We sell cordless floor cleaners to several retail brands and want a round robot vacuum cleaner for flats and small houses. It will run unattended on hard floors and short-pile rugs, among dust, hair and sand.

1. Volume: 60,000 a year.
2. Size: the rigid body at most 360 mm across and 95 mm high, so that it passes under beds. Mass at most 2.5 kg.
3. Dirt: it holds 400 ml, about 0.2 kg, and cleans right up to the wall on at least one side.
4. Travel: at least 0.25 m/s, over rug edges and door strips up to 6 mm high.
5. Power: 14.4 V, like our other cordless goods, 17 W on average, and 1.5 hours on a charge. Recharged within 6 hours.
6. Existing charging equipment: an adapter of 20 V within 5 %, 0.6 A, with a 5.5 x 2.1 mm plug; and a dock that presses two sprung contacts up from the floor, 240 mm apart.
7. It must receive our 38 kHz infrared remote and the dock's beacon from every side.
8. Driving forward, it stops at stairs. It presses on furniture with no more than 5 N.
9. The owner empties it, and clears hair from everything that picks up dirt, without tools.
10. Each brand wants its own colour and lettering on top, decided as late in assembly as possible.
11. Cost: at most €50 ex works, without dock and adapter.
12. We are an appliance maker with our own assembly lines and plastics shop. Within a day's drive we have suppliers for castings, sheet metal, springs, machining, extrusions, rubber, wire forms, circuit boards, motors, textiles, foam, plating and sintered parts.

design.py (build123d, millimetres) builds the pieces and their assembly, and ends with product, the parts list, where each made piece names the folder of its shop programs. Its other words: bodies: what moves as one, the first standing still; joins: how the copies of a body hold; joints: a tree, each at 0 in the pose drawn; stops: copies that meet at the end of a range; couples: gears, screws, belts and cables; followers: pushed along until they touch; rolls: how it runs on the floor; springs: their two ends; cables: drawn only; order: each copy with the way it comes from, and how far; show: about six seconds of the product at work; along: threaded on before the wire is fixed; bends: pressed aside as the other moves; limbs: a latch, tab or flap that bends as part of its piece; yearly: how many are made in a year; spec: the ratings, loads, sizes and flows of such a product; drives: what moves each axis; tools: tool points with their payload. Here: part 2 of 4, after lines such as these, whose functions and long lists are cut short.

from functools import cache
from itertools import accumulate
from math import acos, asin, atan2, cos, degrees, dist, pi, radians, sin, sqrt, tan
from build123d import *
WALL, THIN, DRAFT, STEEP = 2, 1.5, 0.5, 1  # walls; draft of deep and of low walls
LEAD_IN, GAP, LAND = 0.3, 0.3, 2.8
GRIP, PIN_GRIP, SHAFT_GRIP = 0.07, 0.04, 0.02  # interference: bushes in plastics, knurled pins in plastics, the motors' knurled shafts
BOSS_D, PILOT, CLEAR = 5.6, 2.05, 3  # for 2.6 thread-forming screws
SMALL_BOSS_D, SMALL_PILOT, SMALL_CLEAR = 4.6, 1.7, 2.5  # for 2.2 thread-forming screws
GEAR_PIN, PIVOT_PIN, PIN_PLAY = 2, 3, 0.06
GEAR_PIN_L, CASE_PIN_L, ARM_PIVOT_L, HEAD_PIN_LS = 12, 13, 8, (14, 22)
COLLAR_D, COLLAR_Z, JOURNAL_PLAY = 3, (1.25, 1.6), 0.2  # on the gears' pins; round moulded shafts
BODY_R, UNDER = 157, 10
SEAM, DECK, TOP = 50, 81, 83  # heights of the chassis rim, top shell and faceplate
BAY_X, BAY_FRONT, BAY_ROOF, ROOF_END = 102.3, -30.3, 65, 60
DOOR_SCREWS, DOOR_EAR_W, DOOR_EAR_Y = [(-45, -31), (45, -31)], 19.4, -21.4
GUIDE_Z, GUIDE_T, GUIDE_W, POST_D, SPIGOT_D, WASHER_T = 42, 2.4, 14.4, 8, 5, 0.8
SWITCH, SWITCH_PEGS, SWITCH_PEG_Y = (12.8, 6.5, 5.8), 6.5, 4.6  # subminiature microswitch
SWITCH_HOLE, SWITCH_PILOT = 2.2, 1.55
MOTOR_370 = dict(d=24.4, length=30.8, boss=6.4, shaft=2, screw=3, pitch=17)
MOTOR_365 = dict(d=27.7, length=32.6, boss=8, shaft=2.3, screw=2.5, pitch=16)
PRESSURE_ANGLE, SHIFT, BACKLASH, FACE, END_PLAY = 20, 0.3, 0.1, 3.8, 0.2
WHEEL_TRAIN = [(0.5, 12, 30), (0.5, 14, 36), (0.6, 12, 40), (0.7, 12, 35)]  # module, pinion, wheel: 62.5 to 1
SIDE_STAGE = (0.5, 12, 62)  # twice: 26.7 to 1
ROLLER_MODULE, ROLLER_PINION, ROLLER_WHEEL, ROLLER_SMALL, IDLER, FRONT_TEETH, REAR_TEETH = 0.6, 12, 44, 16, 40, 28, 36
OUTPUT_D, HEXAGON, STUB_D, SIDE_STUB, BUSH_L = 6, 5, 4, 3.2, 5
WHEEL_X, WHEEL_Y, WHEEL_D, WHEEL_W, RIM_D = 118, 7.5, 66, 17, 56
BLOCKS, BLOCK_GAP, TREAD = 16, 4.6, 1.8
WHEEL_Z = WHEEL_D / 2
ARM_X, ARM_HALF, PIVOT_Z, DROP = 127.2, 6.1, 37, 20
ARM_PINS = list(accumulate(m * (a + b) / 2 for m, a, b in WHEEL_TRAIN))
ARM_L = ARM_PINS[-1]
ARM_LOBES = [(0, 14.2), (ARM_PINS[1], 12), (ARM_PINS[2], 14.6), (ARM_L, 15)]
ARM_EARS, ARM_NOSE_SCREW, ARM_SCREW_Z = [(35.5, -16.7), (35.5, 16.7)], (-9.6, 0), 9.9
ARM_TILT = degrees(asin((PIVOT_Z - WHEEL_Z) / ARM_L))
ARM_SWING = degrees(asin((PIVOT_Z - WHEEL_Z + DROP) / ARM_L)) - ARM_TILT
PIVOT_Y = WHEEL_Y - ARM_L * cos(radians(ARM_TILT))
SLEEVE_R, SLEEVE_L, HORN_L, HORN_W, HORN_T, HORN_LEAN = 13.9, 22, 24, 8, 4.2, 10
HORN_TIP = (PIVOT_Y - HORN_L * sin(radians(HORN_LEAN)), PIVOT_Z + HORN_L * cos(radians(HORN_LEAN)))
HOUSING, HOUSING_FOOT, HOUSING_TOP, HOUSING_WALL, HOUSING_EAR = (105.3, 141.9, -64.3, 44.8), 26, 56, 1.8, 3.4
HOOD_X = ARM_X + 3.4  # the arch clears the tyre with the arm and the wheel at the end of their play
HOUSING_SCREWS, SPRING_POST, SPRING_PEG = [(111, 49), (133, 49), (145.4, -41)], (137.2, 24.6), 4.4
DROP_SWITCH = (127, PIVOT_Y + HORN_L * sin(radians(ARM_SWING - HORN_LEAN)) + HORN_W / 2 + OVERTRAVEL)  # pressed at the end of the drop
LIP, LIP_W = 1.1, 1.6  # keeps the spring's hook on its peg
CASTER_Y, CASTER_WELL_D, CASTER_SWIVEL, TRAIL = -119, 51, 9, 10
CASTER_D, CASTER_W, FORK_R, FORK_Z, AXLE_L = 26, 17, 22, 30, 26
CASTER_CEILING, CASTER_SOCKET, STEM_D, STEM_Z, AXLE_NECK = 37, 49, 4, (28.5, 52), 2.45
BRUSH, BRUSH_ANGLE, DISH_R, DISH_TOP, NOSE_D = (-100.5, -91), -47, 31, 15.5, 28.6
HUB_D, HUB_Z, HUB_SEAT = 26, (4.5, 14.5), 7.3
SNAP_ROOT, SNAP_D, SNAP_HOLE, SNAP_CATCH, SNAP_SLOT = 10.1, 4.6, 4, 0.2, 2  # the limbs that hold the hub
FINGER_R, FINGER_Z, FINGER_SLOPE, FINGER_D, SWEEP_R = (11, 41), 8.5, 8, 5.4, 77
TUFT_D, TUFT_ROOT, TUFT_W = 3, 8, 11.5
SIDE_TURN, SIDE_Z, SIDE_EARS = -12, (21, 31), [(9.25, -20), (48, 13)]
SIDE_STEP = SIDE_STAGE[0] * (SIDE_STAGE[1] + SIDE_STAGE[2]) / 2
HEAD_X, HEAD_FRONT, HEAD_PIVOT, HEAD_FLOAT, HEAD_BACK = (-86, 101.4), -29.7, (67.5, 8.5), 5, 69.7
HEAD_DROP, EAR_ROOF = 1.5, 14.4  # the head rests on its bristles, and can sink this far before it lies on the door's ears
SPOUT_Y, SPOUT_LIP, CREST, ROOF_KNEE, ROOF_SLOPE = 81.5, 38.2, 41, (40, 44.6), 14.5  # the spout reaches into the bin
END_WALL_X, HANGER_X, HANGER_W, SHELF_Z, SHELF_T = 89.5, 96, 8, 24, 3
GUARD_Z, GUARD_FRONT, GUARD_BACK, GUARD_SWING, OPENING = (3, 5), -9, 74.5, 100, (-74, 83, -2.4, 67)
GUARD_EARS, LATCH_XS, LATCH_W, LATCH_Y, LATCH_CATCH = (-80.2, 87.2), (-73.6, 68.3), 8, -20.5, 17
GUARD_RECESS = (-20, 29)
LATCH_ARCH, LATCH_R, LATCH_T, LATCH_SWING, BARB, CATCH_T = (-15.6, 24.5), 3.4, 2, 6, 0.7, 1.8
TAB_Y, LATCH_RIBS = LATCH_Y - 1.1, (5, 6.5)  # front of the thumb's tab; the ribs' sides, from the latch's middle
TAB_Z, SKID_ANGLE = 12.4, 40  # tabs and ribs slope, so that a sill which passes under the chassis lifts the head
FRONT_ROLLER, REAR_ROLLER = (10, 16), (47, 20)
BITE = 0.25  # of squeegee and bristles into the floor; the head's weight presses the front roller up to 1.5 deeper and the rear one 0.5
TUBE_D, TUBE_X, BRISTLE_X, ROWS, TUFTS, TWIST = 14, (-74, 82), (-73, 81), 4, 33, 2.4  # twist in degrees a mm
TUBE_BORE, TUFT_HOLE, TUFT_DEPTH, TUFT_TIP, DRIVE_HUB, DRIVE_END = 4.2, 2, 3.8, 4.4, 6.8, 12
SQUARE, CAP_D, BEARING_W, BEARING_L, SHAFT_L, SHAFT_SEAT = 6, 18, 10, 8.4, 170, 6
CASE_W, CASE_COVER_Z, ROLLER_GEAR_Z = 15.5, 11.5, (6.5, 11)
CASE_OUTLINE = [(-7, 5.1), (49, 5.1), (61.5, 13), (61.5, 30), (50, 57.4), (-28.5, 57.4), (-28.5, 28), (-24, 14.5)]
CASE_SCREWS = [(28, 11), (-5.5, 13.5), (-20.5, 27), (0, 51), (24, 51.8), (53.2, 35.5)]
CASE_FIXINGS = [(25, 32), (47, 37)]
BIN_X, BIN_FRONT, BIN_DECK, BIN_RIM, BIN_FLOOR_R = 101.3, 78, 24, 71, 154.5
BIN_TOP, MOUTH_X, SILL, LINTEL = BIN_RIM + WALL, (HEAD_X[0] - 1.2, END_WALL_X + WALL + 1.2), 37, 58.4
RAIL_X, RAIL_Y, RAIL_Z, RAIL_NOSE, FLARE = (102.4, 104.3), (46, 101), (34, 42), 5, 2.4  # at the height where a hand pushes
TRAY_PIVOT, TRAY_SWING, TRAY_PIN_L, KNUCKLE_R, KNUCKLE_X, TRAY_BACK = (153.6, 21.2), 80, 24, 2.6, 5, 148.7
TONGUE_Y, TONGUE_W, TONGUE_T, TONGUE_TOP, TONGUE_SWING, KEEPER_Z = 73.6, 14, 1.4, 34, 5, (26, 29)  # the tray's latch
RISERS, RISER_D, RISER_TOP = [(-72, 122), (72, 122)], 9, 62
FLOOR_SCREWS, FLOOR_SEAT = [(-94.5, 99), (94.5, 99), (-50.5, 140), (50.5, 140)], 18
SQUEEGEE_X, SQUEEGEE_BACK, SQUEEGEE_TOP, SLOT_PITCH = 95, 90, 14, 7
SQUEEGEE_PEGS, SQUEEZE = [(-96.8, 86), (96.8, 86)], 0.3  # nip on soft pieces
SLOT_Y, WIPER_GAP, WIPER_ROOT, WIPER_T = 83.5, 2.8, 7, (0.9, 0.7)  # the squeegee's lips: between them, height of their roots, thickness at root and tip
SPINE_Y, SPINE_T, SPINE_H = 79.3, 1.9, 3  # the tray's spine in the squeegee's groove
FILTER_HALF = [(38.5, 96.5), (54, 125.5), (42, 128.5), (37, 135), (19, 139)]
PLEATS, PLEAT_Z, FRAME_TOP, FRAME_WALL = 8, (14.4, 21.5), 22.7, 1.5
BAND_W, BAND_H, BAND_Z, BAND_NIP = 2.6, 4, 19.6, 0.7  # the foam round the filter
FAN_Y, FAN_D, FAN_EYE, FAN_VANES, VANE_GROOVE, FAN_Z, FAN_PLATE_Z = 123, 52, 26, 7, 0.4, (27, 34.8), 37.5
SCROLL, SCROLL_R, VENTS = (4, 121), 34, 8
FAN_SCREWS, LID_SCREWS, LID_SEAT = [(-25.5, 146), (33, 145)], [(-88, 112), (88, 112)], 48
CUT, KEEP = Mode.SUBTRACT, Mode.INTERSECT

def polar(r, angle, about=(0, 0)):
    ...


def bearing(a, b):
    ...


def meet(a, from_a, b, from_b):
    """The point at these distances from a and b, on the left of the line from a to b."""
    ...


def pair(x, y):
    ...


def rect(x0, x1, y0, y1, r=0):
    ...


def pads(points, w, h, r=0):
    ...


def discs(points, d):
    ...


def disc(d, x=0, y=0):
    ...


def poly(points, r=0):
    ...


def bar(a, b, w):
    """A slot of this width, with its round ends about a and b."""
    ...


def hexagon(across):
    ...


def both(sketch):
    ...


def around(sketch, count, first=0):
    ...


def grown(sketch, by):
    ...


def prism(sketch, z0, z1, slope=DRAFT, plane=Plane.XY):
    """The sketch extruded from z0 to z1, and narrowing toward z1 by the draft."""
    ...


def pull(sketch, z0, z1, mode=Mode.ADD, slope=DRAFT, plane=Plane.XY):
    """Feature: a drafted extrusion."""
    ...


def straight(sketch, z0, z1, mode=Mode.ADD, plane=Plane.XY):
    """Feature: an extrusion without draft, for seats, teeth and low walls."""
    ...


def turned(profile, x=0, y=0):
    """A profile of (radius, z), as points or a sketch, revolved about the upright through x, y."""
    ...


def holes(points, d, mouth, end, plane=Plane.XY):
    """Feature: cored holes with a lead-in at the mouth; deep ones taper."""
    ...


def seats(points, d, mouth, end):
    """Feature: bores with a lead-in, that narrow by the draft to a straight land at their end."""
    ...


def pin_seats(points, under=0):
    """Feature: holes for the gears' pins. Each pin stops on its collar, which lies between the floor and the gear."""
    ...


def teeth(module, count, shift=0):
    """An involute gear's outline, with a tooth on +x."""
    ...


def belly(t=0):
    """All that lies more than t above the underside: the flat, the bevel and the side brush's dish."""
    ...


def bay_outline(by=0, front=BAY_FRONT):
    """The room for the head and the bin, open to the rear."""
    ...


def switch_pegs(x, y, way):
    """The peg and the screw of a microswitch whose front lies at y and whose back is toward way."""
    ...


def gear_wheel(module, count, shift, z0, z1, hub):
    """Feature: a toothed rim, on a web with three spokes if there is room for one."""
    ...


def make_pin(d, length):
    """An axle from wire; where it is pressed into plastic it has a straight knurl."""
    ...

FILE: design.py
def make_left_head_pin():
    return make_pin(PIVOT_PIN, HEAD_PIN_LS[0])


def make_right_head_pin():
    return make_pin(PIVOT_PIN, HEAD_PIN_LS[1])


def make_bush(bore, d, length):
    with BuildPart() as bush:
        add(turned([(bore / 2, 0), (d / 2, 0), (d / 2, length), (bore / 2, length)]))
    return bush.part


def make_axle_bush():
    return make_bush(OUTPUT_D + JOURNAL_PLAY, 9 + GRIP, BUSH_L)


def make_roller_bush():
    return make_bush(STUB_D + 0.08, 7.2 + GRIP, BUSH_L)


# ---------------------------------------------------------------- drive wheels
# An arm's frame: origin on the pivot at the case's inner face, x toward the axle, z outward.

BUSH_Z, AXLE_SHOULDER, AXLE_END = -5.8, -7, -14
WHEEL_OUT = WHEEL_X + WHEEL_W / 2 - ARM_X
WHEEL_IN, WHEEL_MIDDLE = WHEEL_OUT - WHEEL_W, WHEEL_OUT - WHEEL_W / 2


def arm_outline(by=0):
    return rect(0, ARM_L, -10.5 - by, 10.5 + by) + [disc(2 * (r + by), x) for x, r in ARM_LOBES]


def arm_ears():
    return Sketch() + [bar((x, y), (x, y * 0.84), 5.4) for x, y in ARM_EARS]


HORN = polar(HORN_L, 90 + HORN_LEAN + ARM_TILT)


def horn_notch():
    """The way for the steel that forms the underside of the peg's lip."""
    x, y = HORN
    return prism(rect(x - HORN_W, x - SPRING_PEG / 2 + 0.6, y - LIP_W / 2 - 0.25, y + LIP_W / 2 + 0.25), 1, 2 * ARM_HALF - LIP, STEEP)


def make_left_arm():
    """The inner half of the gear case, with the motor's sleeve and the spring's horn."""
    motor, pins = MOTOR_370, [(x, 0) for x in ARM_PINS[:-1]]
    with BuildPart() as case:
        pull(arm_outline() + arm_ears(), ARM_HALF, 0, slope=STEEP)
        pull(bar((0, 0), HORN, HORN_W), ARM_HALF, ARM_HALF - HORN_T, slope=STEEP)
        pull(disc(SPRING_PEG, *HORN), ARM_HALF, 2 * ARM_HALF, slope=STEEP)
        straight(pads([(HORN[0] - SPRING_PEG / 2, HORN[1])], 2 * LIP, LIP_W), 2 * ARM_HALF - LIP, 2 * ARM_HALF)
        add(horn_notch(), mode=CUT)
        pull(arm_outline(-THIN) - bar(ARM_NOSE_SCREW, (-20, 0), SMALL_BOSS_D), ARM_HALF, THIN, CUT, STEEP)
        pull(disc(2 * SLEEVE_R + 0.2), 0, -SLEEVE_L, slope=0.75)
        pull(disc(motor["d"] + 0.7), -SLEEVE_L, 0, CUT, 0.75)
        pull(disc(12.6, ARM_L), 0, AXLE_SHOULDER + END_PLAY, slope=STEEP)
        straight(disc(OUTPUT_D + 0.8, ARM_L), BUSH_Z, AXLE_SHOULDER, CUT)
        pull(disc(9.7, ARM_L), THIN, BUSH_Z + BUSH_L, CUT, STEEP)
        seats([(ARM_L, 0)], 9, BUSH_Z + BUSH_L, BUSH_Z)
        straight(disc(motor["boss"] + 0.1) + discs([(0, side * motor["pitch"] / 2) for side in (-1, 1)], 3.2), 0, THIN, CUT)
        pin_seats(pins)
        holes([*ARM_EARS, ARM_NOSE_SCREW], SMALL_PILOT, ARM_HALF, 0)
    return case.part


def make_right_arm():
    with BuildPart() as case:
        add(make_left_arm().mirror(Plane.XZ))
    return case.part


def make_arm_lid():
    top = 2 * ARM_HALF
    with BuildPart() as lid:
        pull(arm_outline(), ARM_HALF, top, slope=STEEP)
        pull(arm_ears(), ARM_HALF, ARM_SCREW_Z, slope=STEEP)
        pull(arm_outline(-THIN) - bar(ARM_NOSE_SCREW, (-20, 0), 7), ARM_HALF, top - THIN, CUT, STEEP)
        pull(disc(6.4), top - THIN, ARM_HALF + 1, slope=STEEP)  # pivot bearing
        seats([(0, 0)], PIVOT_PIN + 0.15, top, top - 4)
        holes([(x, 0) for x in ARM_PINS[:-1]], GEAR_PIN + PIN_PLAY, top - THIN, top)
        holes([(ARM_L, 0)], STUB_D + JOURNAL_PLAY, top - THIN, top)
        pull(discs([ARM_NOSE_SCREW], 4.7), top, ARM_SCREW_Z, CUT, STEEP)
        seats([*ARM_EARS, ARM_NOSE_SCREW], SMALL_CLEAR, ARM_SCREW_Z, ARM_HALF)
    return lid.part


def make_axle_gear():
    module, _, count = WHEEL_TRAIN[-1]
    top = 2 * ARM_HALF - THIN - END_PLAY
    with BuildPart() as gear:
        gear_wheel(module, count, -SHIFT, top - END_PLAY - FACE, top - END_PLAY, 7.4)
        straight(disc(OUTPUT_D), top - END_PLAY, top)
        straight(disc(STUB_D), top, top + THIN)
        pull(disc(7.2), top - END_PLAY - FACE, BUSH_Z + BUSH_L + END_PLAY, slope=STEEP)
        straight(disc(OUTPUT_D), BUSH_Z + BUSH_L + END_PLAY, AXLE_SHOULDER)
        pull(hexagon(HEXAGON), AXLE_SHOULDER, AXLE_END, slope=STEEP)
        holes([(0, 0)], PILOT, AXLE_END, top - 3)
    return gear.part


def rim():
    """The hub's outside, with a bead and ribs that key the tyre both ways."""
    ribs = around(rect(RIM_D / 2 - 1, RIM_D / 2 + 1, -0.8, 0.8), BLOCKS // 2)
    halves = [prism(disc(RIM_D), WHEEL_MIDDLE, edge, STEEP) + prism(ribs, WHEEL_MIDDLE, edge + way * 2) for edge, way in ((WHEEL_IN, 1), (WHEEL_OUT, -1))]
    return prism(disc(RIM_D + 2.6), WHEEL_MIDDLE - 0.7, WHEEL_MIDDLE + 0.7, 0) + halves


def make_wheel_hub():
    with BuildPart() as hub:
        add(rim())
        pull(disc(RIM_D - 3.6), WHEEL_OUT, WHEEL_IN + 1.8, CUT, STEEP)
        pull(disc(9.4), WHEEL_IN + 1, AXLE_SHOULDER, slope=STEEP)
        pull(around(rect(4, RIM_D / 2 - 1, -0.6, 0.6), 6), WHEEL_IN + 1, AXLE_SHOULDER - 2)  # ribs
        pull(hexagon(HEXAGON + 0.08), AXLE_SHOULDER, AXLE_END, CUT, STEEP)
        straight(disc(5.6), WHEEL_IN, AXLE_END - THIN, CUT)
        holes([(0, 0)], CLEAR, AXLE_END - THIN, AXLE_END)
    return hub.part


def make_tyre():
    r = WHEEL_D / 2
    with BuildPart() as tyre:
        for edge, first in ((WHEEL_IN, 0), (WHEEL_OUT, 180 / BLOCKS)):  # two staggered rows of blocks
            pull(disc(WHEEL_D) - around(rect(r - TREAD, r + 1, -BLOCK_GAP / 2, BLOCK_GAP / 2), BLOCKS, first), WHEEL_MIDDLE, edge, slope=1)
        add(rim(), mode=CUT)
    return tyre.part


def hood(by):
    """The wheel's arch, set in by so much."""
    x0, _, y0, y1 = HOUSING
    return prism(disc(WHEEL_D + 7.6 - 2 * by, WHEEL_Y, WHEEL_Z), 100, 135, 0, Plane.YZ) & prism(rect(x0 + by, HOOD_X - by, y0 + by, y1 - by), HOUSING_FOOT, TOP)


def rim_relief():
    _, x1, y0, _ = HOUSING
    return prism(rect(x1 - 3.5, x1 + 5, y0 - 5, y0 + 4), HOUSING_TOP, HOUSING_FOOT)


POST_LIP = HORN_TIP[1] + 1.5


def post_window():
    """The way for the steel that forms the underside of the post's lip."""
    x, y = SPRING_POST[0], SPRING_POST[1] + SPRING_PEG / 2
    return prism(rect(x - LIP_W / 2 - 0.25, x + LIP_W / 2 + 0.25, y - 0.6, y + LIP + 0.25), HOUSING_TOP - WALL - 1, POST_LIP, STEEP)


def make_left_wheel_housing():
    x0, x1, y0, y1 = HOUSING
    t, ceiling = HOUSING_WALL, HOUSING_TOP - WALL
    lean = radians(ARM_SWING - HORN_LEAN)
    slot_end = PIVOT_Y + (HOUSING_TOP - PIVOT_Z) * tan(lean) + HORN_W / 2 / cos(lean)
    with BuildPart() as housing:
        pull(rect(*HOUSING), HOUSING_FOOT, HOUSING_TOP)
        add(hood(0))
        pull(Sketch() + [bar((x, y), (x, y - 4) if y > 0 else (x - 4, y), 6.6) for x, y in HOUSING_SCREWS], HOUSING_FOOT, HOUSING_FOOT + HOUSING_EAR)
        pull(disc(6.6, PIVOT_Y, PIVOT_Z), x1 - 1, x1 + 1.7, plane=Plane.YZ)
        pull(rect(x0 + t, x1 - t, y0 + t, y1 - t), HOUSING_FOOT, ceiling, CUT)
        add(hood(t), mode=CUT)
        add(rim_relief(), mode=CUT)
        # The arm's bearings and its two stops
        straight(sleeve_slot(), x0 - 1, x0 + t + 1, CUT, Plane.YZ)
        holes([(PIVOT_Y, PIVOT_Z)], PIVOT_PIN - PIN_GRIP, x1 + 1.7, x1 - 3, Plane.YZ)
        pull(rect(HOOD_X - 1.4, x1 - 1, WHEEL_Y - 0.9, WHEEL_Y + 0.9), ceiling, WHEEL_Z + ARM_LOBES[-1][1])
        straight(rect(ARM_X + THIN, x1 - t - 0.25, HORN_TIP[0] - HORN_W / 2 - GAP, slot_end), ceiling, HOUSING_TOP, CUT)
        # Spring post and seat of the drop switch
        pull(discs([SPRING_POST], SPRING_PEG), HOUSING_TOP, POST_LIP + LIP)
        straight(pads([(SPRING_POST[0], SPRING_POST[1] + SPRING_PEG / 2)], LIP_W, 2 * LIP), POST_LIP, POST_LIP + LIP)
        add(post_window(), mode=CUT)
        pegs, seat = switch_pegs(*DROP_SWITCH, 1), HORN_TIP[1] - SWITCH[2] / 2
        straight(discs(pegs, SMALL_BOSS_D), HOUSING_TOP, seat)
        straight(discs(pegs[:1], SWITCH_HOLE - 0.1), seat, seat + LAND)
        straight(discs(pegs[1:], SMALL_BOSS_D), ceiling, ceiling - 1)
        holes(pegs[1:], SWITCH_PILOT, seat, ceiling - 1)
        seats(HOUSING_SCREWS, CLEAR, HOUSING_FOOT + HOUSING_EAR, HOUSING_FOOT)
    return housing.part


def sleeve_slot():
    flare = [(PIVOT_Y + side * (SLEEVE_R + k), z) for side, k, z in ((-1, 0, PIVOT_Z), (-1, 0.3, HOUSING_FOOT), (1, 0.3, HOUSING_FOOT), (1, 0, PIVOT_Z))]
    return poly(flare) + (disc(2 * SLEEVE_R, PIVOT_Y, PIVOT_Z) & rect(-100, 0, PIVOT_Z, TOP))


def make_right_wheel_housing():
    with BuildPart() as housing:
        add(make_left_wheel_housing().mirror(Plane.YZ))
    return housing.part


# ---------------------------------------------------------------- caster

FORK_TOP, CHEEK = FORK_Z - 1, CASTER_W / 2 + 0.7


def fork_dome(by=0):
    return turned(disc(2 * (FORK_R + by), 0, FORK_Z) & rect(0, 30, 0, FORK_TOP))


def axle_seat():
    """A keyhole that the axle's neck snaps into from below; only the rear leg can bend, and it alone has a barb."""
    z, seat = CASTER_D / 2, AXLE_NECK - PIN_GRIP
    return disc(seat, TRAIL, z) + poly([(TRAIL - seat / 2, z), (TRAIL - seat / 2, z - 4), (TRAIL + 1.7, z - 4), (TRAIL + 0.75, z)])


def axle_end_room(side):
    return prism(bar((TRAIL, CASTER_D / 2), (TRAIL, CASTER_D / 2 - 4), PIVOT_PIN + 0.4), side * (CHEEK + 1.35), side * 3 * FORK_R, 0, Plane.YZ)


def make_caster_fork():
    axle = (TRAIL, CASTER_D / 2)
    with BuildPart() as fork:
        add(fork_dome())
        add(fork_dome(-1.8) - prism(rect(-CHEEK - 1.9, CHEEK + 1.9, -8.4, 30), 5, FORK_Z), mode=CUT)
        lug = disc(6.6, *axle) + poly([(TRAIL - 3.3, axle[1]), (TRAIL + 3.3, axle[1]), (TRAIL + 3.5, 20), (TRAIL - 3.5, 20)])
        add(prism(lug, -20, 20, 0, Plane.YZ) & prism(rect(-CHEEK - 1.8, CHEEK + 1.8, -30, 30), 21, 5))
        pull(rect(-CHEEK - 0.1, CHEEK + 0.1, -6.5, 30), 5, FORK_TOP - WALL, CUT)
        pull(disc(POST_D), FORK_TOP, CASTER_CEILING)
        holes([(0, 0)], STEM_D - GRIP, CASTER_CEILING, STEM_Z[0])
        straight(axle_seat(), -FORK_R, FORK_R, CUT, Plane.YZ)
        add([axle_end_room(side) for side in (-1, 1)], mode=CUT)
    return fork.part


def make_caster_roller():
    r, half = CASTER_D / 2, CASTER_W / 2
    with BuildPart() as roller:
        with BuildSketch(Plane.XZ):
            with BuildLine():
                tread = ThreePointArc((r - 1.3, -half), (r, 0), (r - 1.3, half))
                side = [(r - 3.4, half), (r - 3.7, 1.2), (3.9, 1.2), (3.4, half + 0.4), (PIVOT_PIN / 2 + 0.2, half + 0.4), (PIVOT_PIN / 2 + 0.1, 3)]
                Polyline(tread @ 1, *side, *[(x, -z) for x, z in side[::-1]], tread @ 0)
            make_face()
        revolve(axis=Axis.Z)
    return roller.part


AXLE_NECKS = [(AXLE_L / 2 - CHEEK - 1.45, AXLE_L / 2 - CHEEK), (AXLE_L / 2 + CHEEK, AXLE_L / 2 + CHEEK + 1.45)]


def make_caster_axle():
    with BuildPart() as axle:
        add(make_pin(PIVOT_PIN, AXLE_L))
        for neck in AXLE_NECKS:
            straight(disc(PIVOT_PIN + 1) - disc(AXLE_NECK), *neck, CUT)
    return axle.part


STEM_GROOVE = (3.2, CASTER_SOCKET + END_PLAY, CASTER_SOCKET + END_PLAY + 0.65)  # for a DIN 6799 3.2 clip


def make_caster_stem():
    (low, high), r, (groove, z0, z1) = STEM_Z, STEM_D / 2, STEM_GROOVE
    with BuildPart() as stem:
        add(turned([(0, low), (r - LEAD_IN, low), (r, low + LEAD_IN), (r, z0), (groove / 2, z0), (groove / 2, z1), (r, z1), (r, high - LEAD_IN), (r - LEAD_IN, high), (0, high)]))
    return stem.part


# ---------------------------------------------------------------- side brush


def finger_plane():
    """At a finger's root, with z along the finger."""
    return Plane((FINGER_R[0], 0, FINGER_Z), x_dir=(0, 1, 0), z_dir=(cos(radians(FINGER_SLOPE)), 0, -sin(radians(FINGER_SLOPE))))


FINGER_L = FINGER_R[1] - FINGER_R[0]


def tuft_places():
    return [Rot(0, 0, 120 * k) * finger_plane().location * Pos(0, 0, FINGER_L) for k in range(3)]


def hub_dome(by=0):
    (low, high), r = HUB_Z, HUB_D / 2 + by
    with BuildSketch() as section:
        with BuildLine():
            rim = Polyline((4, low - by), (0, low - by), (0, high), (r, high), (r - 0.1, high - 2))
            ThreePointArc(rim @ 1, (10 + by * 0.7, 7.2 - by * 0.7), rim @ 0)
        make_face()
    return turned(section.sketch)


def hub_notches():
    return around(bar((FINGER_R[0], 0), (HUB_D, 0), FINGER_D + 0.3), 3)


def make_brush_hub():
    with BuildPart() as hub:
        add(hub_dome())
        add(hub_dome(-THIN), mode=CUT)
        pull(disc(9.4), HUB_Z[0] + 1, HUB_Z[1])
        pull(hub_notches(), HUB_Z[1], HUB_Z[0], CUT)
        pull(hexagon(HEXAGON + 0.08), HUB_Z[1], HUB_SEAT, CUT)
        straight(disc(6.4), HUB_Z[0], HUB_SEAT - THIN, CUT)
        holes([(0, 0)], SNAP_HOLE, HUB_SEAT - THIN, HUB_SEAT)
    return hub.part


def make_brush_fingers():
    r, z = FINGER_D / 2, FINGER_Z
    with BuildPart() as finger:
        add(turned((disc(FINGER_D) & rect(0, r, -r, 0)) + poly([(0, 0), (r, 0), (r - 0.15, FINGER_L), (0, FINGER_L)])))
        straight(disc(TUFT_D), FINGER_L - TUFT_ROOT, FINGER_L, CUT)
    with BuildPart() as fingers:
        straight((disc(14) + around(rect(0, FINGER_R[0], -1.6, 1.6), 3)) - disc(9.4 - SQUEEZE), z - 0.6, z + r + 0.05)  # ring
        add([Rot(0, 0, 120 * k) * finger_plane().location * finger.part for k in range(3)])
    return fingers.part


def make_brush_tuft():
    length, lift = SWEEP_R - FINGER_R[1], 2
    with BuildPart() as tuft:
        for z, w, h, y in ((0, 4.4, 4, 0), (length / 2, 6.6, 3.4, lift / 3), (length, TUFT_W, 2.6, lift)):
            with BuildSketch(Plane.XY.offset(z)):
                with Locations((0, y)):
                    Ellipse(w / 2, h / 2)
        loft()
        straight(disc(TUFT_D), -TUFT_ROOT, 0)
        partings = [poly([(0.75 * x, 0.7 * length), (x - 0.4, length + 0.1), (x + 0.4, length + 0.1)]) for x in (-3, 0, 3)]
        straight(Sketch() + partings, -8, 8, CUT, Plane.XZ)
    return tuft.part


def side_outline(by=0):
    return Sketch() + [disc(2 * (r + by), k * SIDE_STEP) for k, r in enumerate((17.9, 17.9, 14))]


def side_lugs():
    return Sketch() + [bar(ear, polar(7, bearing(ear, (round(ear[0] / SIDE_STEP / 2) * SIDE_STEP * 2, 0)), ear), 6.6) for ear in SIDE_EARS]


def make_side_case():
    low, high = SIDE_Z
    with BuildPart() as case:
        pull(side_outline(), high, low, slope=STEEP)
        straight(side_lugs(), high - WALL, high)
        pull(disc(NOSE_D), low, DISH_TOP, slope=STEEP)
        pull(side_outline(-THIN), high, low + THIN, CUT, STEEP)
        pull(disc(NOSE_D - 2 * THIN), low + THIN, DISH_TOP + THIN, CUT, STEEP)
        pull(disc(9.4), DISH_TOP + THIN, low, slope=STEEP)
        holes([(0, 0)], OUTPUT_D + JOURNAL_PLAY, low, DISH_TOP)
        pin_seats([(SIDE_STEP, 0)], low)
        holes(SIDE_EARS, CLEAR, high, high - WALL)
    return case.part


def make_side_lid():
    motor, z = MOTOR_370, SIDE_Z[1]
    with BuildPart() as lid:
        straight(side_outline() + side_lugs(), z, z + THIN)
        straight((side_outline(-THIN - 0.1) - side_outline(-THIN - 1.3)) - rect(0, 2 * SIDE_STEP + 5, -20, 20), z, z - 1.2)  # spigot in both ends of the case
        screws = [(2 * SIDE_STEP, side * motor["pitch"] / 2) for side in (-1, 1)]
        straight(disc(motor["boss"] + 0.1, 2 * SIDE_STEP) + discs(screws, 3.2) + discs(SIDE_EARS, CLEAR), z, z + THIN, CUT)
        holes([(0, 0)], SIDE_STUB + JOURNAL_PLAY, z, z + THIN)
        holes([(SIDE_STEP, 0)], GEAR_PIN + PIN_PLAY, z, z + THIN)
    return lid.part


def make_brush_gear():
    low, top = SIDE_Z[0] + THIN + END_PLAY, SIDE_Z[1] - END_PLAY
    with BuildPart() as gear:
        gear_wheel(*SIDE_STAGE[::2], -SHIFT, low + END_PLAY, low + FACE - END_PLAY, 8)
        pull(disc(7.6), low + END_PLAY, SIDE_Z[0] + END_PLAY, slope=STEEP)
        pull(disc(SIDE_STUB + 1.2), low + FACE - END_PLAY, top, slope=STEEP)
        straight(disc(SIDE_STUB), top, top + THIN)
        straight(disc(OUTPUT_D), SIDE_Z[0] + END_PLAY, HUB_Z[1] + END_PLAY)
        pull(hexagon(HEXAGON), HUB_Z[1] + END_PLAY, SNAP_ROOT)
        # Two limbs snap through the hub's seat; their barbs slope both ways, so that the hub pulls off by hand
        neck, barb, under, tip = SNAP_HOLE / 2 - 0.1, SNAP_HOLE / 2 + SNAP_CATCH, HUB_SEAT - THIN, HUB_Z[0] + 0.2
        add(turned([(0, HUB_Z[1]), (SNAP_D / 2, HUB_Z[1]), (SNAP_D / 2, HUB_SEAT), (neck, HUB_SEAT), (neck, under + barb - neck), (barb, under), (barb, under - 0.2), (barb - 0.6, tip), (0, tip)]))
        straight(rect(-3, 3, -SNAP_SLOT / 2, SNAP_SLOT / 2), HUB_Z[0], SNAP_ROOT, CUT)
    return gear.part


def make_felt_washer():  # 1.2 mm felt, squeezed
    with BuildPart() as washer:
        straight(disc(16) - disc(OUTPUT_D + 0.2), 0, 1.2)
    return washer.part


# ---------------------------------------------------------------- brush head

# The gear case's frame lies on the head's right end, with z outward; a point (y, z) of the robot is (-y, z) in it.
CASE_PLANE = Plane((HEAD_X[0], 0, 0), x_dir=(0, -1, 0), z_dir=(-1, 0, 0))
apart = lambda a, b: ROLLER_MODULE * (a + b) / 2
FIRST_IDLER = polar(apart(FRONT_TEETH, IDLER), 80, FRONT_ROLLER)
SECOND_IDLER = meet(FIRST_IDLER, apart(IDLER, IDLER), REAR_ROLLER, apart(IDLER, REAR_TEETH))
REDUCER = polar(apart(IDLER, ROLLER_SMALL), 197, FIRST_IDLER)
ROLLER_MOTOR = polar(apart(ROLLER_WHEEL, ROLLER_PINION), 138, REDUCER)
ROLLER_MOTOR_TURN = 48
ROLLERS = [FRONT_ROLLER, REAR_ROLLER]
SOCKET_D, SOCKET_END = 10, -5
CAP_END = TUBE_X[1] + 1.8 + GAP


def in_case(points):
    return [(-y, z) for y, z in points]


def chamber(by=0, back=SPOUT_Y):
    """The section of the rollers' chamber; by is measured from its inside."""
    r, (y, z), knee = FRONT_ROLLER[1] + 2 + by, FRONT_ROLLER, (ROOF_KNEE[0] - by / 4, ROOF_KNEE[1] + by)
    with BuildSketch() as section:
        with BuildLine():
            front = Polyline((back, knee[1] + (back - knee[0]) * tan(radians(ROOF_SLOPE))), (back, 0), (y - r - 0.3, 0), polar(r, 179, FRONT_ROLLER))
            arch = ThreePointArc(front @ 1, polar(r, 145, FRONT_ROLLER), polar(r, 111, FRONT_ROLLER))
            Polyline(arch @ 1, knee, front @ 0)
        make_face()
    return section.sketch


def head_plan():
    (x0, x1), y = HEAD_X, HEAD_FRONT
    with BuildSketch() as plan:
        Polygon((x0 - 10, y), (x1, y), (x1, ROOF_END), (END_WALL_X + WALL, ROOF_END), (END_WALL_X + WALL, SPOUT_Y + 1), (x0 - 10, SPOUT_Y + 1), align=None)
        fillet(plan.vertices().sort_by_distance((x1, y))[0], 22)
    return plan.sketch


APRON = [(HEAD_FRONT, 18), (-15, 8.6), (GUARD_FRONT, 7.2)]  # its underside
GUARD_RAMP = [(GUARD_FRONT, GUARD_Z[0] + 2), (-2, GUARD_Z[0])]
BACK_OUTSIDE = [(HEAD_BACK - 0.1, 6.4), (HEAD_BACK + 0.2, CREST - WALL), (SPOUT_Y, SPOUT_LIP)]  # the rear wall, and the lip that lies over the bin's sill
BACK_INSIDE = [(SPOUT_Y, SPOUT_LIP + 1.6), (HEAD_BACK - 2.05, CREST), (HEAD_BACK - 1.75, 6)]


def under_spout():
    return poly([(BACK_OUTSIDE[0][0], 0), *BACK_OUTSIDE, (SPOUT_Y + 20, SPOUT_LIP), (SPOUT_Y + 20, 0)])


def latch_slots():
    half = LATCH_RIBS[1] + 0.6
    return prism(Sketch() + [rect(x - half, x + half, LATCH_Y - 0.05, LATCH_ARCH[0] + LATCH_R + 0.9) for x in LATCH_XS], GUARD_Z[1], LATCH_CATCH)


def tab_recesses():
    return prism(pads([(x, LATCH_Y - 2) for x in LATCH_XS], LATCH_W + 1.2, 6), GUARD_Z[1], LATCH_CATCH - CATCH_T)


def ear_pockets(by):
    return pads([(x, DOOR_EAR_Y - 2) for x, _ in DOOR_SCREWS], DOOR_EAR_W + 2 * by, 4 + 2 * by)

def make_head_housing():
    (x0, x1), low, (pivot_y, pivot_z) = HEAD_X, GUARD_Z[1] + END_PLAY, HEAD_PIVOT
    inner_x = (x0 + WALL, END_WALL_X)
    with BuildPart() as head:
        straight(chamber(WALL) - under_spout(), x0, x1, plane=Plane.YZ)
        straight(poly(APRON + [(y, z + 2.2) for y, z in APRON[::-1]]), x0, x1, plane=Plane.YZ)
        pull(ear_pockets(2.4) & rect(-60, 60, DOOR_EAR_Y - 3.5, 0), UNDER, EAR_ROOF + WALL)
        pull(pads([(x, LATCH_Y - 2) for x in LATCH_XS], LATCH_W + 2 * WALL, 6), UNDER, LATCH_CATCH)
        straight(poly([*APRON, (GUARD_RAMP[1][0], low), (GUARD_RAMP[1][0], 0), (HEAD_FRONT, 0)]), x0, x1, CUT, Plane.YZ)
        pull(head_plan(), low, TOP, KEEP)
        pull(rect(x0 - 1, x0 + 12, HEAD_FRONT - 1, HEAD_FRONT + 12) - disc(24, x0 + 12, HEAD_FRONT + 12), 30, 0, CUT, slope=0)
        rooms = rect(*inner_x, -20, SPOUT_Y + 5) + (grown(head_plan(), -WALL) & rect(END_WALL_X + WALL, x1, -20, ROOF_END))
        flare = prism(rect(*inner_x, 0, TOP), -SPOUT_Y, -HEAD_BACK, 2.5, Plane.XZ)
        add([prism(chamber(0, SPOUT_Y + 1), x0, x1, 0, Plane.YZ) & room for room in (prism(rooms, low, TOP), flare)], mode=CUT)
        # Rear wall and hinge lugs
        straight(poly(BACK_OUTSIDE + BACK_INSIDE), inner_x[0] - 1, inner_x[1] + 1, plane=Plane.YZ)
        straight(rect(60, 80, 0, low + 1.2) - disc(6.4, *HEAD_PIVOT) - rect(0, pivot_y, 0, 10), x0, x1, CUT, Plane.YZ)
        for span in ((-HANGER_X + HANGER_W / 2 + GAP, inner_x[0]), (END_WALL_X, END_WALL_X + WALL)):
            straight(disc(6.4, *HEAD_PIVOT), *span, plane=Plane.YZ)
        pull(pads([(x, pivot_y) for x in GUARD_EARS], 4.2, 12), low, pivot_z + 4, CUT)
        for x, end in zip(GUARD_EARS, (-HANGER_X, HANGER_X)):
            straight(disc(PIVOT_PIN + 0.15, *HEAD_PIVOT), x, end, CUT, Plane.YZ)
        # Catches of the guard's latches; pockets over the battery door's ears
        add([latch_slots(), tab_recesses()], mode=CUT)
        pull(ear_pockets(0.8), UNDER, EAR_ROOF, CUT)
        pull(discs(DOOR_SCREWS, 9), 22, UNDER, CUT, STEEP)
        # Seats of the bearing caps and of the gear case
        for y, z in ROLLERS:
            straight(bearing_section(y, z, 0.1, low - 1), END_WALL_X - 1, END_WALL_X + WALL + 1, CUT, Plane.YZ)
        for y, z in CASE_FIXINGS:
            boss = disc(BOSS_D, y, z) + poly([(y - BOSS_D / 2, z), (y + BOSS_D / 2, z), (y + BOSS_D / 2 + 0.15, 50), (y - BOSS_D / 2 - 0.15, 50)])
            add(prism(boss & chamber(1), x0 + 1, x0 + 9, 0, Plane.YZ) & prism(rect(x0, x0 + 8.2, 0, 70), 50, 20))
        holes(CASE_FIXINGS, PILOT, x0, x0 + 8.5, Plane.YZ)
        holes(ROLLERS, SOCKET_D + 3.7, x0, x0 + WALL + 0.5, Plane.YZ)
    return head.part


def bearing_section(y, z, by, low):
    """Round above, with sides that flare a little down to low."""
    r = BEARING_W / 2 + by
    flare = r + (z - low) * tan(radians(1))
    return (disc(2 * r, y, z) & rect(y - r, y + r, z, z + r)) + poly([(y - r, z), (y - flare, low), (y + flare, low), (y + r, z)])


def ear_seat():
    """A keyhole, open upward: the guard snaps onto its pins, and off them if it is forced past its stop."""
    y, z = HEAD_PIVOT
    half = [(1.3, GUARD_Z[1]), (1.3, z), (1.4, z), (1.4, z + 1.2), (2.1, z + 3.4)]
    return disc(PIVOT_PIN + 0.15, y, z) + poly([(y + u, v) for u, v in half] + [(y - u, v) for u, v in half[::-1]])


def on_skid(z):
    """The point at this height on the slope under the latches and their ribs."""
    return TAB_Y + (TAB_Z - z) / tan(radians(SKID_ANGLE)), z


def latch_section():
    """A U-spring on the guard's front. Its free limb carries the barb, and below that the thumb's tab, which is pressed rearward."""
    (y, z), low, high, face = LATCH_ARCH, GUARD_Z[1], GUARD_Z[1] + 1.9, LATCH_Y + 0.3
    barb = [(face, LATCH_CATCH + 0.05), (LATCH_Y - BARB, LATCH_CATCH + 0.3), (LATCH_Y - BARB, LATCH_CATCH + 0.9), (face + 0.5, LATCH_CATCH + 5)]
    tab = [(TAB_Y, low), (TAB_Y, TAB_Z + 1.2), (face, TAB_Z + 2.4)]
    loop = poly([(GUARD_FRONT, low), *tab, *barb, (y - LATCH_R, z), (y + LATCH_R, z), (y + LATCH_R + 0.3, high), (GUARD_FRONT, high)])
    return loop + (disc(2 * LATCH_R, y, z) & rect(-30, 0, z, 30)) - latch_gap()


def latch_gap():
    (y, z), low, r = LATCH_ARCH, GUARD_Z[1], LATCH_R - LATCH_T
    return poly([(LATCH_Y + 1.5, low), (y + r + 0.2, low), (y + r, z), (y - r, z)]) + (disc(2 * r, y, z) & rect(-30, 0, z, 30))


def make_guard():
    (low, high), (pivot_y, pivot_z), x1 = GUARD_Z, HEAD_PIVOT, HEAD_X[1]
    left, notch = HEAD_X[0] + 0.4, ROOF_END + GAP
    plan = [(left + 1, GUARD_FRONT), (x1 - 1.2, GUARD_FRONT), (x1, -2), (x1, notch), (90.5, notch), (90.5, GUARD_BACK), (-82.2, GUARD_BACK), (-82.2, notch), (0.6 - x1, notch), (-x1, 49.7), (left, 49.7), (left, -2)]
    with BuildPart() as guard:
        straight(poly([*GUARD_RAMP, (71, low), (GUARD_BACK, low + 0.9), (GUARD_BACK, high), *((y, z + WALL) for y, z in GUARD_RAMP[::-1])]), -x1, x1, plane=Plane.YZ)
        straight(poly(plan), 0, 20, KEEP)
        straight(rect(*OPENING), 0, 20, CUT)
        straight(poly([(71, 0), (71, low + 0.3), (GUARD_BACK, low + 1), (GUARD_BACK, 0)]), *GUARD_RECESS, CUT, Plane.YZ)
        for x in GUARD_EARS:
            ear = disc(6.4, *HEAD_PIVOT) + poly([(pivot_y - 3.3, high), (pivot_y + 3.3, high), (pivot_y + 3.2, pivot_z), (pivot_y - 3.2, pivot_z)])
            add(prism(ear - ear_seat(), x - 3, x + 3, 0, Plane.YZ) & prism(pads([(x, pivot_y)], 3.5, 20), high, 20))
            rib = poly([(0, high), (pivot_y - 4.3, high), (pivot_y - 4.5, pivot_z + 1), (44, pivot_z + 1), (20, high + 1.5), (0, high + 1.5)])
            add(prism(rib, x - 3, x + 3, 0, Plane.YZ) & prism(pads([(x, pivot_y)], 2.4, 150), high, 20))
        # Two latches, each between a pair of ribs that shield it
        nose, root = LATCH_Y + 0.3, LATCH_ARCH[0] + LATCH_R
        rib = poly([(-4.5, low + 0.8), (nose, high), (nose, TAB_Z), (root, UNDER), (root + 0.3, high + 1.9), (GUARD_FRONT, high + 1.9), (-4.5, high)])
        for x in LATCH_XS:
            add(prism(latch_section(), x - LATCH_W, x + LATCH_W, 0, Plane.YZ) & prism(rect(x - LATCH_W / 2, x + LATCH_W / 2, -30, 0), high, 30))
            straight(rect(x - sum(LATCH_RIBS) / 2, x + sum(LATCH_RIBS) / 2, LATCH_ARCH[0] + LATCH_T, GUARD_FRONT), high, high + 1.9)
            add(prism(rib, x - LATCH_W, x + LATCH_W, 0, Plane.YZ) & prism(Pos(x, 0) * both(rect(*LATCH_RIBS, -30, 0)), low, 30))
        straight(poly([on_skid(0), on_skid(LATCH_CATCH), (HEAD_FRONT, 0)]), -x1, x1, CUT, Plane.YZ)
        # Saddles and stops for the bearing caps
        for y, z in ROLLERS:
            pull(pads([(END_WALL_X + 1, y)], 1.8, 6), high, z - BEARING_W / 2 - 0.05)
            pull(pads([(CAP_END + BEARING_L + 1.1, y)], 1.8, 6), high, z - 1)
    return guard.part


def make_hanger():
    """Carries the pin on which the head floats and the guard swings."""
    top = SHELF_Z - HEAD_PIVOT[1]
    with BuildPart() as hanger:
        straight((disc(7) & rect(-4, 4, -4, 0)) + poly([(-3.5, 0), (3.5, 0), (3.3, top), (-3.3, top)]), -HANGER_W, HANGER_W, plane=Plane.YZ)
        add(prism(pads([(0, 0)], HANGER_W, 10), 0, top) + prism(pads([(0, 0)], HANGER_W, 10), 0, -4), mode=KEEP)
        straight(disc(PIVOT_PIN - PIN_GRIP), -HANGER_W, HANGER_W, CUT, Plane.YZ)
        holes([(0, 0)], PILOT, top, 3)
    return hanger.part


def case_outline(by=0):
    return poly(in_case(CASE_OUTLINE), 7) if not by else grown(case_outline(), by)


def make_roller_case():
    motor, pins = MOTOR_365, in_case([REDUCER, FIRST_IDLER, SECOND_IDLER])
    screws = in_case([polar(side * motor["pitch"] / 2, ROLLER_MOTOR_TURN, ROLLER_MOTOR) for side in (-1, 1)])
    with BuildPart() as case:
        pull(case_outline(), CASE_W, 0)
        pull(case_outline(-THIN), CASE_W, THIN, CUT)
        # Bosses and bearings
        pull(discs(in_case(CASE_SCREWS), SMALL_BOSS_D + 0.4), 1, CASE_COVER_Z, slope=STEEP)
        holes(in_case(CASE_SCREWS), SMALL_PILOT, CASE_COVER_Z, THIN)
        pull(discs(in_case(ROLLERS), SOCKET_D + 3.5), 0, SOCKET_END + 1, slope=STEEP)
        seats(in_case(ROLLERS), SOCKET_D + JOURNAL_PLAY, THIN, SOCKET_END + 1)
        straight(discs(in_case([ROLLER_MOTOR]), motor["boss"] + 0.1) + discs(screws, 2.7), 0, THIN, CUT)
        pin_seats(pins)
        holes(in_case(CASE_FIXINGS), CLEAR, THIN, 0)
    return case.part


def make_case_cover():
    low, high = CASE_COVER_Z, CASE_COVER_Z + THIN
    with BuildPart() as cover:
        straight(case_outline(-THIN - 0.2), low, high)
        holes(in_case(ROLLERS), STUB_D + JOURNAL_PLAY, low, high)
        holes(in_case([REDUCER, FIRST_IDLER, SECOND_IDLER]), GEAR_PIN + PIN_PLAY, low, high)
        straight(discs(in_case(CASE_SCREWS), SMALL_CLEAR), low, high, CUT)
    return cover.part


def make_idler_gear():
    with BuildPart() as gear:
        gear_wheel(ROLLER_MODULE, IDLER, 0, *ROLLER_GEAR_Z, 5)
        pull(disc(4.5), ROLLER_GEAR_Z[0], THIN + END_PLAY)
        straight(disc(4.5), ROLLER_GEAR_Z[1], CASE_COVER_Z - END_PLAY)
        holes([(0, 0)], GEAR_PIN + 0.28, THIN + END_PLAY, CASE_COVER_Z - END_PLAY)
    return gear.part


def socket_gear(count):
    low, high = ROLLER_GEAR_Z
    with BuildPart() as gear:
        straight(teeth(ROLLER_MODULE, count), low, high)
        if count > FRONT_TEETH:
            straight(disc(ROLLER_MODULE * (count - 7.5)) - disc(SOCKET_D + 1.6), high, low + 2, CUT)
        pull(disc(SOCKET_D + 1.4), low, THIN + END_PLAY)
        straight(disc(SOCKET_D), THIN + END_PLAY, SOCKET_END)
        straight(disc(6), high, CASE_COVER_Z - END_PLAY)
        straight(disc(STUB_D), CASE_COVER_Z - END_PLAY, CASE_COVER_Z + THIN)
        pull(pads([(0, 0)], SQUARE + 0.1, SQUARE + 0.1), SOCKET_END, high - 2, CUT)
    return gear.part


def make_front_gear():
    return socket_gear(FRONT_TEETH)


def make_rear_gear():
    return socket_gear(REAR_TEETH)


def tuft_holes():
    """The tufts' places, in chevron rows; z runs along the roller, from its middle."""
    half, pitch = TUFTS // 2, (BRISTLE_X[1] - BRISTLE_X[0] - TUFT_TIP) / (TUFTS - 1)
    return [Pos(0, 0, k * pitch) * Rot(0, 0, 360 * row / ROWS + abs(k) * pitch * TWIST) for row in range(ROWS) for k in range(-half, half + 1)]


def tuft_root(d):
    """The half section of a tuft's hole, from the drill's point outward."""
    r = TUBE_D / 2
    return [(0, r - TUFT_DEPTH - 0.3 * d), (d / 2, r - TUFT_DEPTH), (d / 2, r)]


def make_roller_tube():
    """A thick core, drilled for its tufts; turned end for end, it gives the other roller's chevrons."""
    half, hole = (TUBE_X[1] - TUBE_X[0]) / 2, Plane.YZ.location * turned([*tuft_root(TUFT_HOLE), (0, TUBE_D / 2)])
    with BuildPart() as tube:
        straight(disc(TUBE_D) - disc(TUBE_BORE), -half, half)
        add([place * hole for place in tuft_holes()], mode=CUT)
    return tube.part


def roller_cap():
    """Feature: a disc that keeps hair out, with a cup for the tube's end below it."""
    straight(disc(CAP_D), 0, 1.8)
    straight(disc(CAP_D) - disc(TUBE_D + 0.08), 0, -1.6)


def make_drive_cap():
    with BuildPart() as cap:
        roller_cap()
        pull(disc(8.6), 1.8, DRIVE_HUB)
        pull(pads([(0, 0)], SQUARE, SQUARE, 0.4), DRIVE_HUB, DRIVE_END)
        seats([(0, 0)], STUB_D - PIN_GRIP, 0, SHAFT_SEAT)
        pull(disc(2.8), SHAFT_SEAT, DRIVE_END - 1.6, CUT, STEEP)
    return cap.part


def make_idle_cap():
    with BuildPart() as cap:
        roller_cap()
        holes([(0, 0)], STUB_D + PIN_PLAY, 1.8, 0)
    return cap.part


def make_roller_shaft():
    return make_pin(STUB_D, SHAFT_L)


def make_bearing_cap():
    with BuildPart() as cap:
        pull(bearing_section(0, 0, 0, -BEARING_W / 2), 0, BEARING_L)
        holes([(0, 0)], 7.2, 0, BUSH_L)
        straight(disc(5), BUSH_L, BEARING_L - THIN, CUT)
    return cap.part


def make_bristles(height):
    """The tufts of a roller whose axis is so high; each is doubled over a wire staple that is driven into its hole."""
    tip = sqrt((height + BITE) ** 2 - (TUFT_TIP / 2) ** 2)
    tuft = Plane.YZ.location * turned([*tuft_root(TUFT_HOLE + PIN_GRIP), (TUFT_TIP / 2, tip), (0, tip)])
    with BuildPart() as bristles:
        add([place * tuft for place in tuft_holes()])
    return bristles.part


# ---------------------------------------------------------------- bin


def bin_plan(by=0, r=BODY_R):
    """The bin's outline, set in by so much."""
    return bay_outline(BIN_X - BAY_X - by, BIN_FRONT + BIN_X - BAY_X) & disc(2 * (r - by))


def scroll(by=0):
    """The fan's room: off its axis, so that the channel widens anticlockwise toward the vents."""
    return bar(SCROLL, (SCROLL[0], 200), 2 * (SCROLL_R + by))


def filter_plan(by=0):
    half = FILTER_HALF
    plan = poly(half + [(-x, y) for x, y in half[::-1]])
    return grown(plan, by) if by else plan


def mouth():
    return rect(*MOUTH_X, BIN_FRONT - 3, BIN_FRONT + 4)


def vent_slots():
    return pads([((k - (VENTS - 1) / 2) * 5.2, (FAN_Z[0] + FAN_PLATE_Z) / 2 - 0.4) for k in range(VENTS)], 3.4, 9, 1)


def tray_fittings(by=0):
    """In plan: the tray's ribs that nip the squeegee, and its bosses for the floor, each tied to the wall."""
    ribs = pads([p for k in (2.5, 7.5, 11.5) for p in pair(k * SLOT_PITCH, (BIN_FRONT + SQUEEGEE_BACK) / 2 + 1)], 1.6 + 2 * by, SQUEEGEE_BACK - BIN_FRONT - 1 + 2 * by)
    bosses = [bar(screw, polar(6, bearing((0, screw[1] if abs(screw[0]) > 90 else 0), screw), screw), 1.6 + 2 * by) for screw in FLOOR_SCREWS]
    return ribs, (discs(FLOOR_SCREWS, BOSS_D + 2 * by) + bosses) & bin_plan(1)


def rail(side):
    """A blade with a tapered nose; it reaches forward of the bin, and a web ties it to the bin's side."""
    (x0, x1), (y0, y1), (low, high) = RAIL_X, RAIL_Y, RAIL_Z
    middle, plan = (low + high) / 2, poly([(side * x, y) for x, y in ((x0, y0), (x1 - 0.8, y0), (x1, y0 + RAIL_NOSE), (x1, y1), (x0, y1))])
    flank = poly([(y0, low + FLARE), (y0 + RAIL_NOSE, low), (y1, low), (y1, high), (y0 + RAIL_NOSE, high), (y0, high - FLARE)])
    blade = (prism(plan, middle, low) + prism(plan, middle, high)) & prism(flank, -BODY_R, BODY_R, 0, Plane.YZ)
    return blade + prism(rect(side * (BIN_X - 1), side * (x0 + 1), BIN_FRONT + 0.2, y1 - 0.2), middle - THIN, middle + THIN, 0)


def spine(thickness, by=0):
    return pads([(0, SPINE_Y)], 2 * (SQUEEGEE_X - 2 + by), thickness)


def tongue_pad():
    return pads([(0, BIN_FRONT + 0.4)], TONGUE_W + 4.4, 1.2)


def make_bin_body():
    """The upper room, for what the rollers throw; its deck is the roof of the dust tray."""
    deck, parting, collar, (pivot_y, pivot_z) = BIN_DECK + WALL, sum(RAIL_Z) / 2, FRAME_WALL + BAND_W - BAND_NIP, TRAY_PIVOT
    with BuildPart() as body:
        pull(bin_plan(), parting, BIN_DECK)
        pull(bin_plan(), parting, BIN_RIM)
        pull(bin_plan(1.8), BIN_RIM, deck, CUT)
        pull(mouth(), BIN_RIM, SILL, CUT)
        add([rail(side) for side in (-1, 1)])
        # Filter collar and fan housing
        pull(filter_plan(collar + 1.6) - filter_plan(collar), BIN_DECK, FLOOR_SEAT + 1)
        pull((scroll(1.8) - scroll()) & disc(2 * BODY_R - 2.4), deck, FAN_PLATE_Z + THIN)
        pull((scroll(1) - scroll(-0.8)) & disc(2 * BODY_R - 2.4), deck, FAN_PLATE_Z)  # ledge of the fan's plate
        pull(bar(polar(FAN_D / 2 + 2, 140, (0, FAN_Y)), (SCROLL[0] - SCROLL_R + 0.4, 151.4), 1.6), deck, FAN_PLATE_Z)  # the tongue, just past the vents
        holes([(0, FAN_Y)], FAN_EYE, BIN_DECK, deck)
        pull(vent_slots(), -BODY_R - 1, -BODY_R + 5.5, CUT, plane=Plane.XZ)
        # Two risers let the fan draw on this room too, so that dust follows the air in from the rollers
        pull(discs(RISERS, RISER_D + 4), deck, RISER_TOP)
        pull(discs(RISERS, RISER_D + 0.6), RISER_TOP, BIN_DECK, CUT)
        # The tray's sealing lip, its hinge, and the keeper of its latch
        straight(((bin_plan(2.75) - bin_plan(3.95)) & rect(-120, 120, 0, pivot_y - 20)) - tray_fittings(0.4), BIN_DECK, BIN_DECK - THIN)
        knuckle = disc(2 * KNUCKLE_R, *TRAY_PIVOT) + rect(pivot_y - KNUCKLE_R, pivot_y + KNUCKLE_R, pivot_z, BIN_DECK) - disc(GEAR_PIN + JOURNAL_PLAY, *TRAY_PIVOT)
        add(prism(knuckle, -10, 10, 0, Plane.YZ) & prism(pads([(0, pivot_y)], 2 * KNUCKLE_X, 10), BIN_DECK, UNDER))
        pull(tongue_pad(), KEEPER_Z[0], SILL)
        straight(rect(-TONGUE_W / 2 - 2.2, TONGUE_W / 2 + 2.2, TONGUE_Y - 1.6, BIN_FRONT) - rect(-TONGUE_W / 2 - 0.4, TONGUE_W / 2 + 0.4, TONGUE_Y - 0.2, BIN_FRONT), *KEEPER_Z)
        lead_in = poly([(TONGUE_Y - 0.9, KEEPER_Z[0]), (TONGUE_Y - 0.2, KEEPER_Z[0]), (TONGUE_Y - 0.2, KEEPER_Z[0] + 1.2)])
        straight(lead_in, -TONGUE_W / 2 - 0.4, TONGUE_W / 2 + 0.4, CUT, Plane.YZ)
        # Bosses
        pull(discs(FAN_SCREWS, BOSS_D), deck, FAN_PLATE_Z)
        holes(FAN_SCREWS, PILOT, FAN_PLATE_Z, deck)
        pull(discs(LID_SCREWS, BOSS_D + 0.2), deck, LID_SEAT)
        holes(LID_SCREWS, PILOT, LID_SEAT, deck)
    return body.part


def hinge_relief():
    """Behind the tray's rear wall its rim is low, so that it can swing."""
    y, z = TRAY_BACK + THIN, TRAY_PIVOT[1] - 1.4
    return prism(rect(-60, 60, y, 170), BIN_DECK, z) + prism(rect(-KNUCKLE_X - GAP, KNUCKLE_X + GAP, y + 0.1, 170), z, TRAY_PIVOT[1] - KNUCKLE_R - 0.2, 0)


def make_dust_tray():
    """The lower room, for the fine dust. It carries floor and squeegee, and swings down to be emptied and to free the filter."""
    (pivot_y, pivot_z), (ribs, bosses), catch = TRAY_PIVOT, tray_fittings(), KEEPER_Z[1] + 0.1
    root, face = SQUEEGEE_TOP + WALL, TONGUE_Y + TONGUE_T
    tongue = [(BIN_FRONT + 1, SQUEEGEE_TOP), (TONGUE_Y + 0.15, SQUEEGEE_TOP), (TONGUE_Y, catch), (TONGUE_Y - 0.2 - BARB, catch), (TONGUE_Y - 0.2 - BARB, catch + 0.5),
              (face - 0.8, TONGUE_TOP), (face, TONGUE_TOP), (face + 0.2, root), (BIN_FRONT + 1, root)]
    with BuildPart() as tray:
        pull(bin_plan(0.12), BIN_DECK, UNDER)
        pull(bin_plan(WALL + 0.3) & rect(-120, 120, 0, TRAY_BACK), UNDER, BIN_DECK, CUT)
        pull(bin_plan(WALL + 0.3) & rect(-120, 120, TRAY_BACK + 1.7, 170), UNDER, BIN_DECK, CUT)
        add(belly(), mode=KEEP)
        add(prism(disc(2 * BIN_FLOOR_R + 0.2), 0, 40, 0) - belly(WALL), mode=CUT)
        pull(ribs, BIN_DECK, SQUEEGEE_TOP - SQUEEZE)
        straight(rect(-BIN_X - 1, BIN_X + 1, BIN_FRONT - 1, BIN_FRONT + 2.6), UNDER, SQUEEGEE_TOP, CUT)
        pull(spine(SPINE_T), SQUEEGEE_TOP, SQUEEGEE_TOP - SPINE_H, slope=4)  # holds and seals the squeegee's front edge
        pull(bosses, BIN_DECK, FLOOR_SEAT)
        seats(FLOOR_SCREWS, PILOT, FLOOR_SEAT, BIN_DECK)
        # Hinge behind; in front a tongue that a thumb presses out of its keeper
        add(hinge_relief(), mode=CUT)
        knuckle = (disc(2 * KNUCKLE_R, *TRAY_PIVOT) + rect(TRAY_BACK + 1, pivot_y, pivot_z, pivot_z + KNUCKLE_R)) + rect(TRAY_BACK + 1, pivot_y + KNUCKLE_R, pivot_z - KNUCKLE_R, pivot_z)
        cheeks = both(rect(KNUCKLE_X + GAP, TRAY_PIN_L / 2, TRAY_BACK, 170))
        add(prism(knuckle - disc(GEAR_PIN - PIN_GRIP, *TRAY_PIVOT), -20, 20, 0, Plane.YZ) & prism(cheeks, pivot_z - KNUCKLE_R, BIN_DECK))
        pull(tongue_pad(), SQUEEGEE_TOP, BIN_DECK)
        add(prism(poly(tongue), -TONGUE_W, TONGUE_W, 0, Plane.YZ) & prism(pads([(0, TONGUE_Y)], TONGUE_W, 20), SQUEEGEE_TOP, TONGUE_TOP))
    return tray.part


def make_bin_floor():
    plan = (bin_plan(0.35, BIN_FLOOR_R + 0.35) & rect(-120, 120, SQUEEGEE_BACK, 170)) + both(bar((98.1, BIN_FRONT + 5.6), (98.1, SQUEEGEE_BACK + 4), 5.6))
    with BuildPart() as floor:
        add(prism(plan, UNDER - 1, 40, 0) - belly(WALL))
        pull(discs(FLOOR_SCREWS, 8.6), UNDER - 1, FLOOR_SEAT)
        straight(rect(-SQUEEGEE_X - 3, SQUEEGEE_X + 3, SQUEEGEE_BACK + 2, SQUEEGEE_BACK + 3.5), UNDER + 1, UNDER + 5)  # keeps the dust in
        straight(discs(SQUEEGEE_PEGS, 1.8), UNDER + 1, SQUEEGEE_TOP)
        add(belly(), mode=KEEP)
        pull(discs(FLOOR_SCREWS, 5.8), UNDER, FLOOR_SEAT - THIN, CUT)
        holes(FLOOR_SCREWS, CLEAR, FLOOR_SEAT - THIN, FLOOR_SEAT)
    return floor.part


SLOT_XS = [k * SLOT_PITCH for k in range(-13, 14)]


def suction_slots():
    return prism(pads([(x, SLOT_Y) for x in SLOT_XS], SLOT_PITCH - 1.1, WIPER_GAP - 0.1), WIPER_ROOT, SQUEEGEE_TOP)


def make_squeegee():
    """Two thin lips of Shore A 60, with the suction slots between them; they trail on the floor and leave the weight on the wheels."""
    top, seat, y0, y1 = SQUEEGEE_TOP, UNDER + WALL, BIN_FRONT - 0.5, SQUEEGEE_BACK - 0.2
    (root, tip), lips = WIPER_T, [(y0, top), (y0 + 0.1, 10)]
    for side, low in ((-1, 0), (1, -BITE)):
        y = SLOT_Y + side * (WIPER_GAP + root) / 2
        lips += [(y - root / 2, WIPER_ROOT), (y - tip / 2, low), (y + tip / 2, low), (y + root / 2, WIPER_ROOT)]
    lips += [(y1 - 0.1, 8.5), (y1, seat), (y1 + 2, seat), (y1 + 2, top)]
    with BuildPart() as squeegee:
        straight(poly(lips), -100, 100, plane=Plane.YZ)
        pull(rect(-SQUEEGEE_X, SQUEEGEE_X, 70, 100), top, -BITE, KEEP)
        straight(both(rect(SQUEEGEE_X - 1, SQUEEGEE_X + 3.6, 81, y1 + 2)) - discs(SQUEEGEE_PEGS, 1.9), seat, top)  # tabs
        add(suction_slots(), mode=CUT)
        pull(spine(SPINE_T - SQUEEZE, GAP), top, top - SPINE_H - END_PLAY, CUT, 2.5)  # grips the tray's spine
        straight(pads([(x, 81) for x in SLOT_XS], 2.4, 3), 0, 2.5, CUT)  # notches let the dust under the front lip
    return squeegee.part


def make_filter_frame():
    """Its wall reaches almost down to the troughs of the pleats, whose ends are glued to it; fingers pull it out by that wall."""
    apex, low = (0, 24), PLEAT_Z[0] + 0.4
    with BuildPart() as frame:
        pull(filter_plan(FRAME_WALL), FRAME_TOP, low)
        straight(filter_plan(FRAME_WALL) - filter_plan(0.1), FRAME_TOP, BIN_DECK)  # leaves a plenum under the deck
        pull(filter_plan(0.1), low, PLEAT_Z[1], CUT)
        ribs = Sketch() + [bar(polar(60, a, apex), polar(130, a, apex), 1.6) for a in (76, 90, 104)]
        straight(filter_plan(-2) - ribs, PLEAT_Z[1], FRAME_TOP, CUT)
    return frame.part
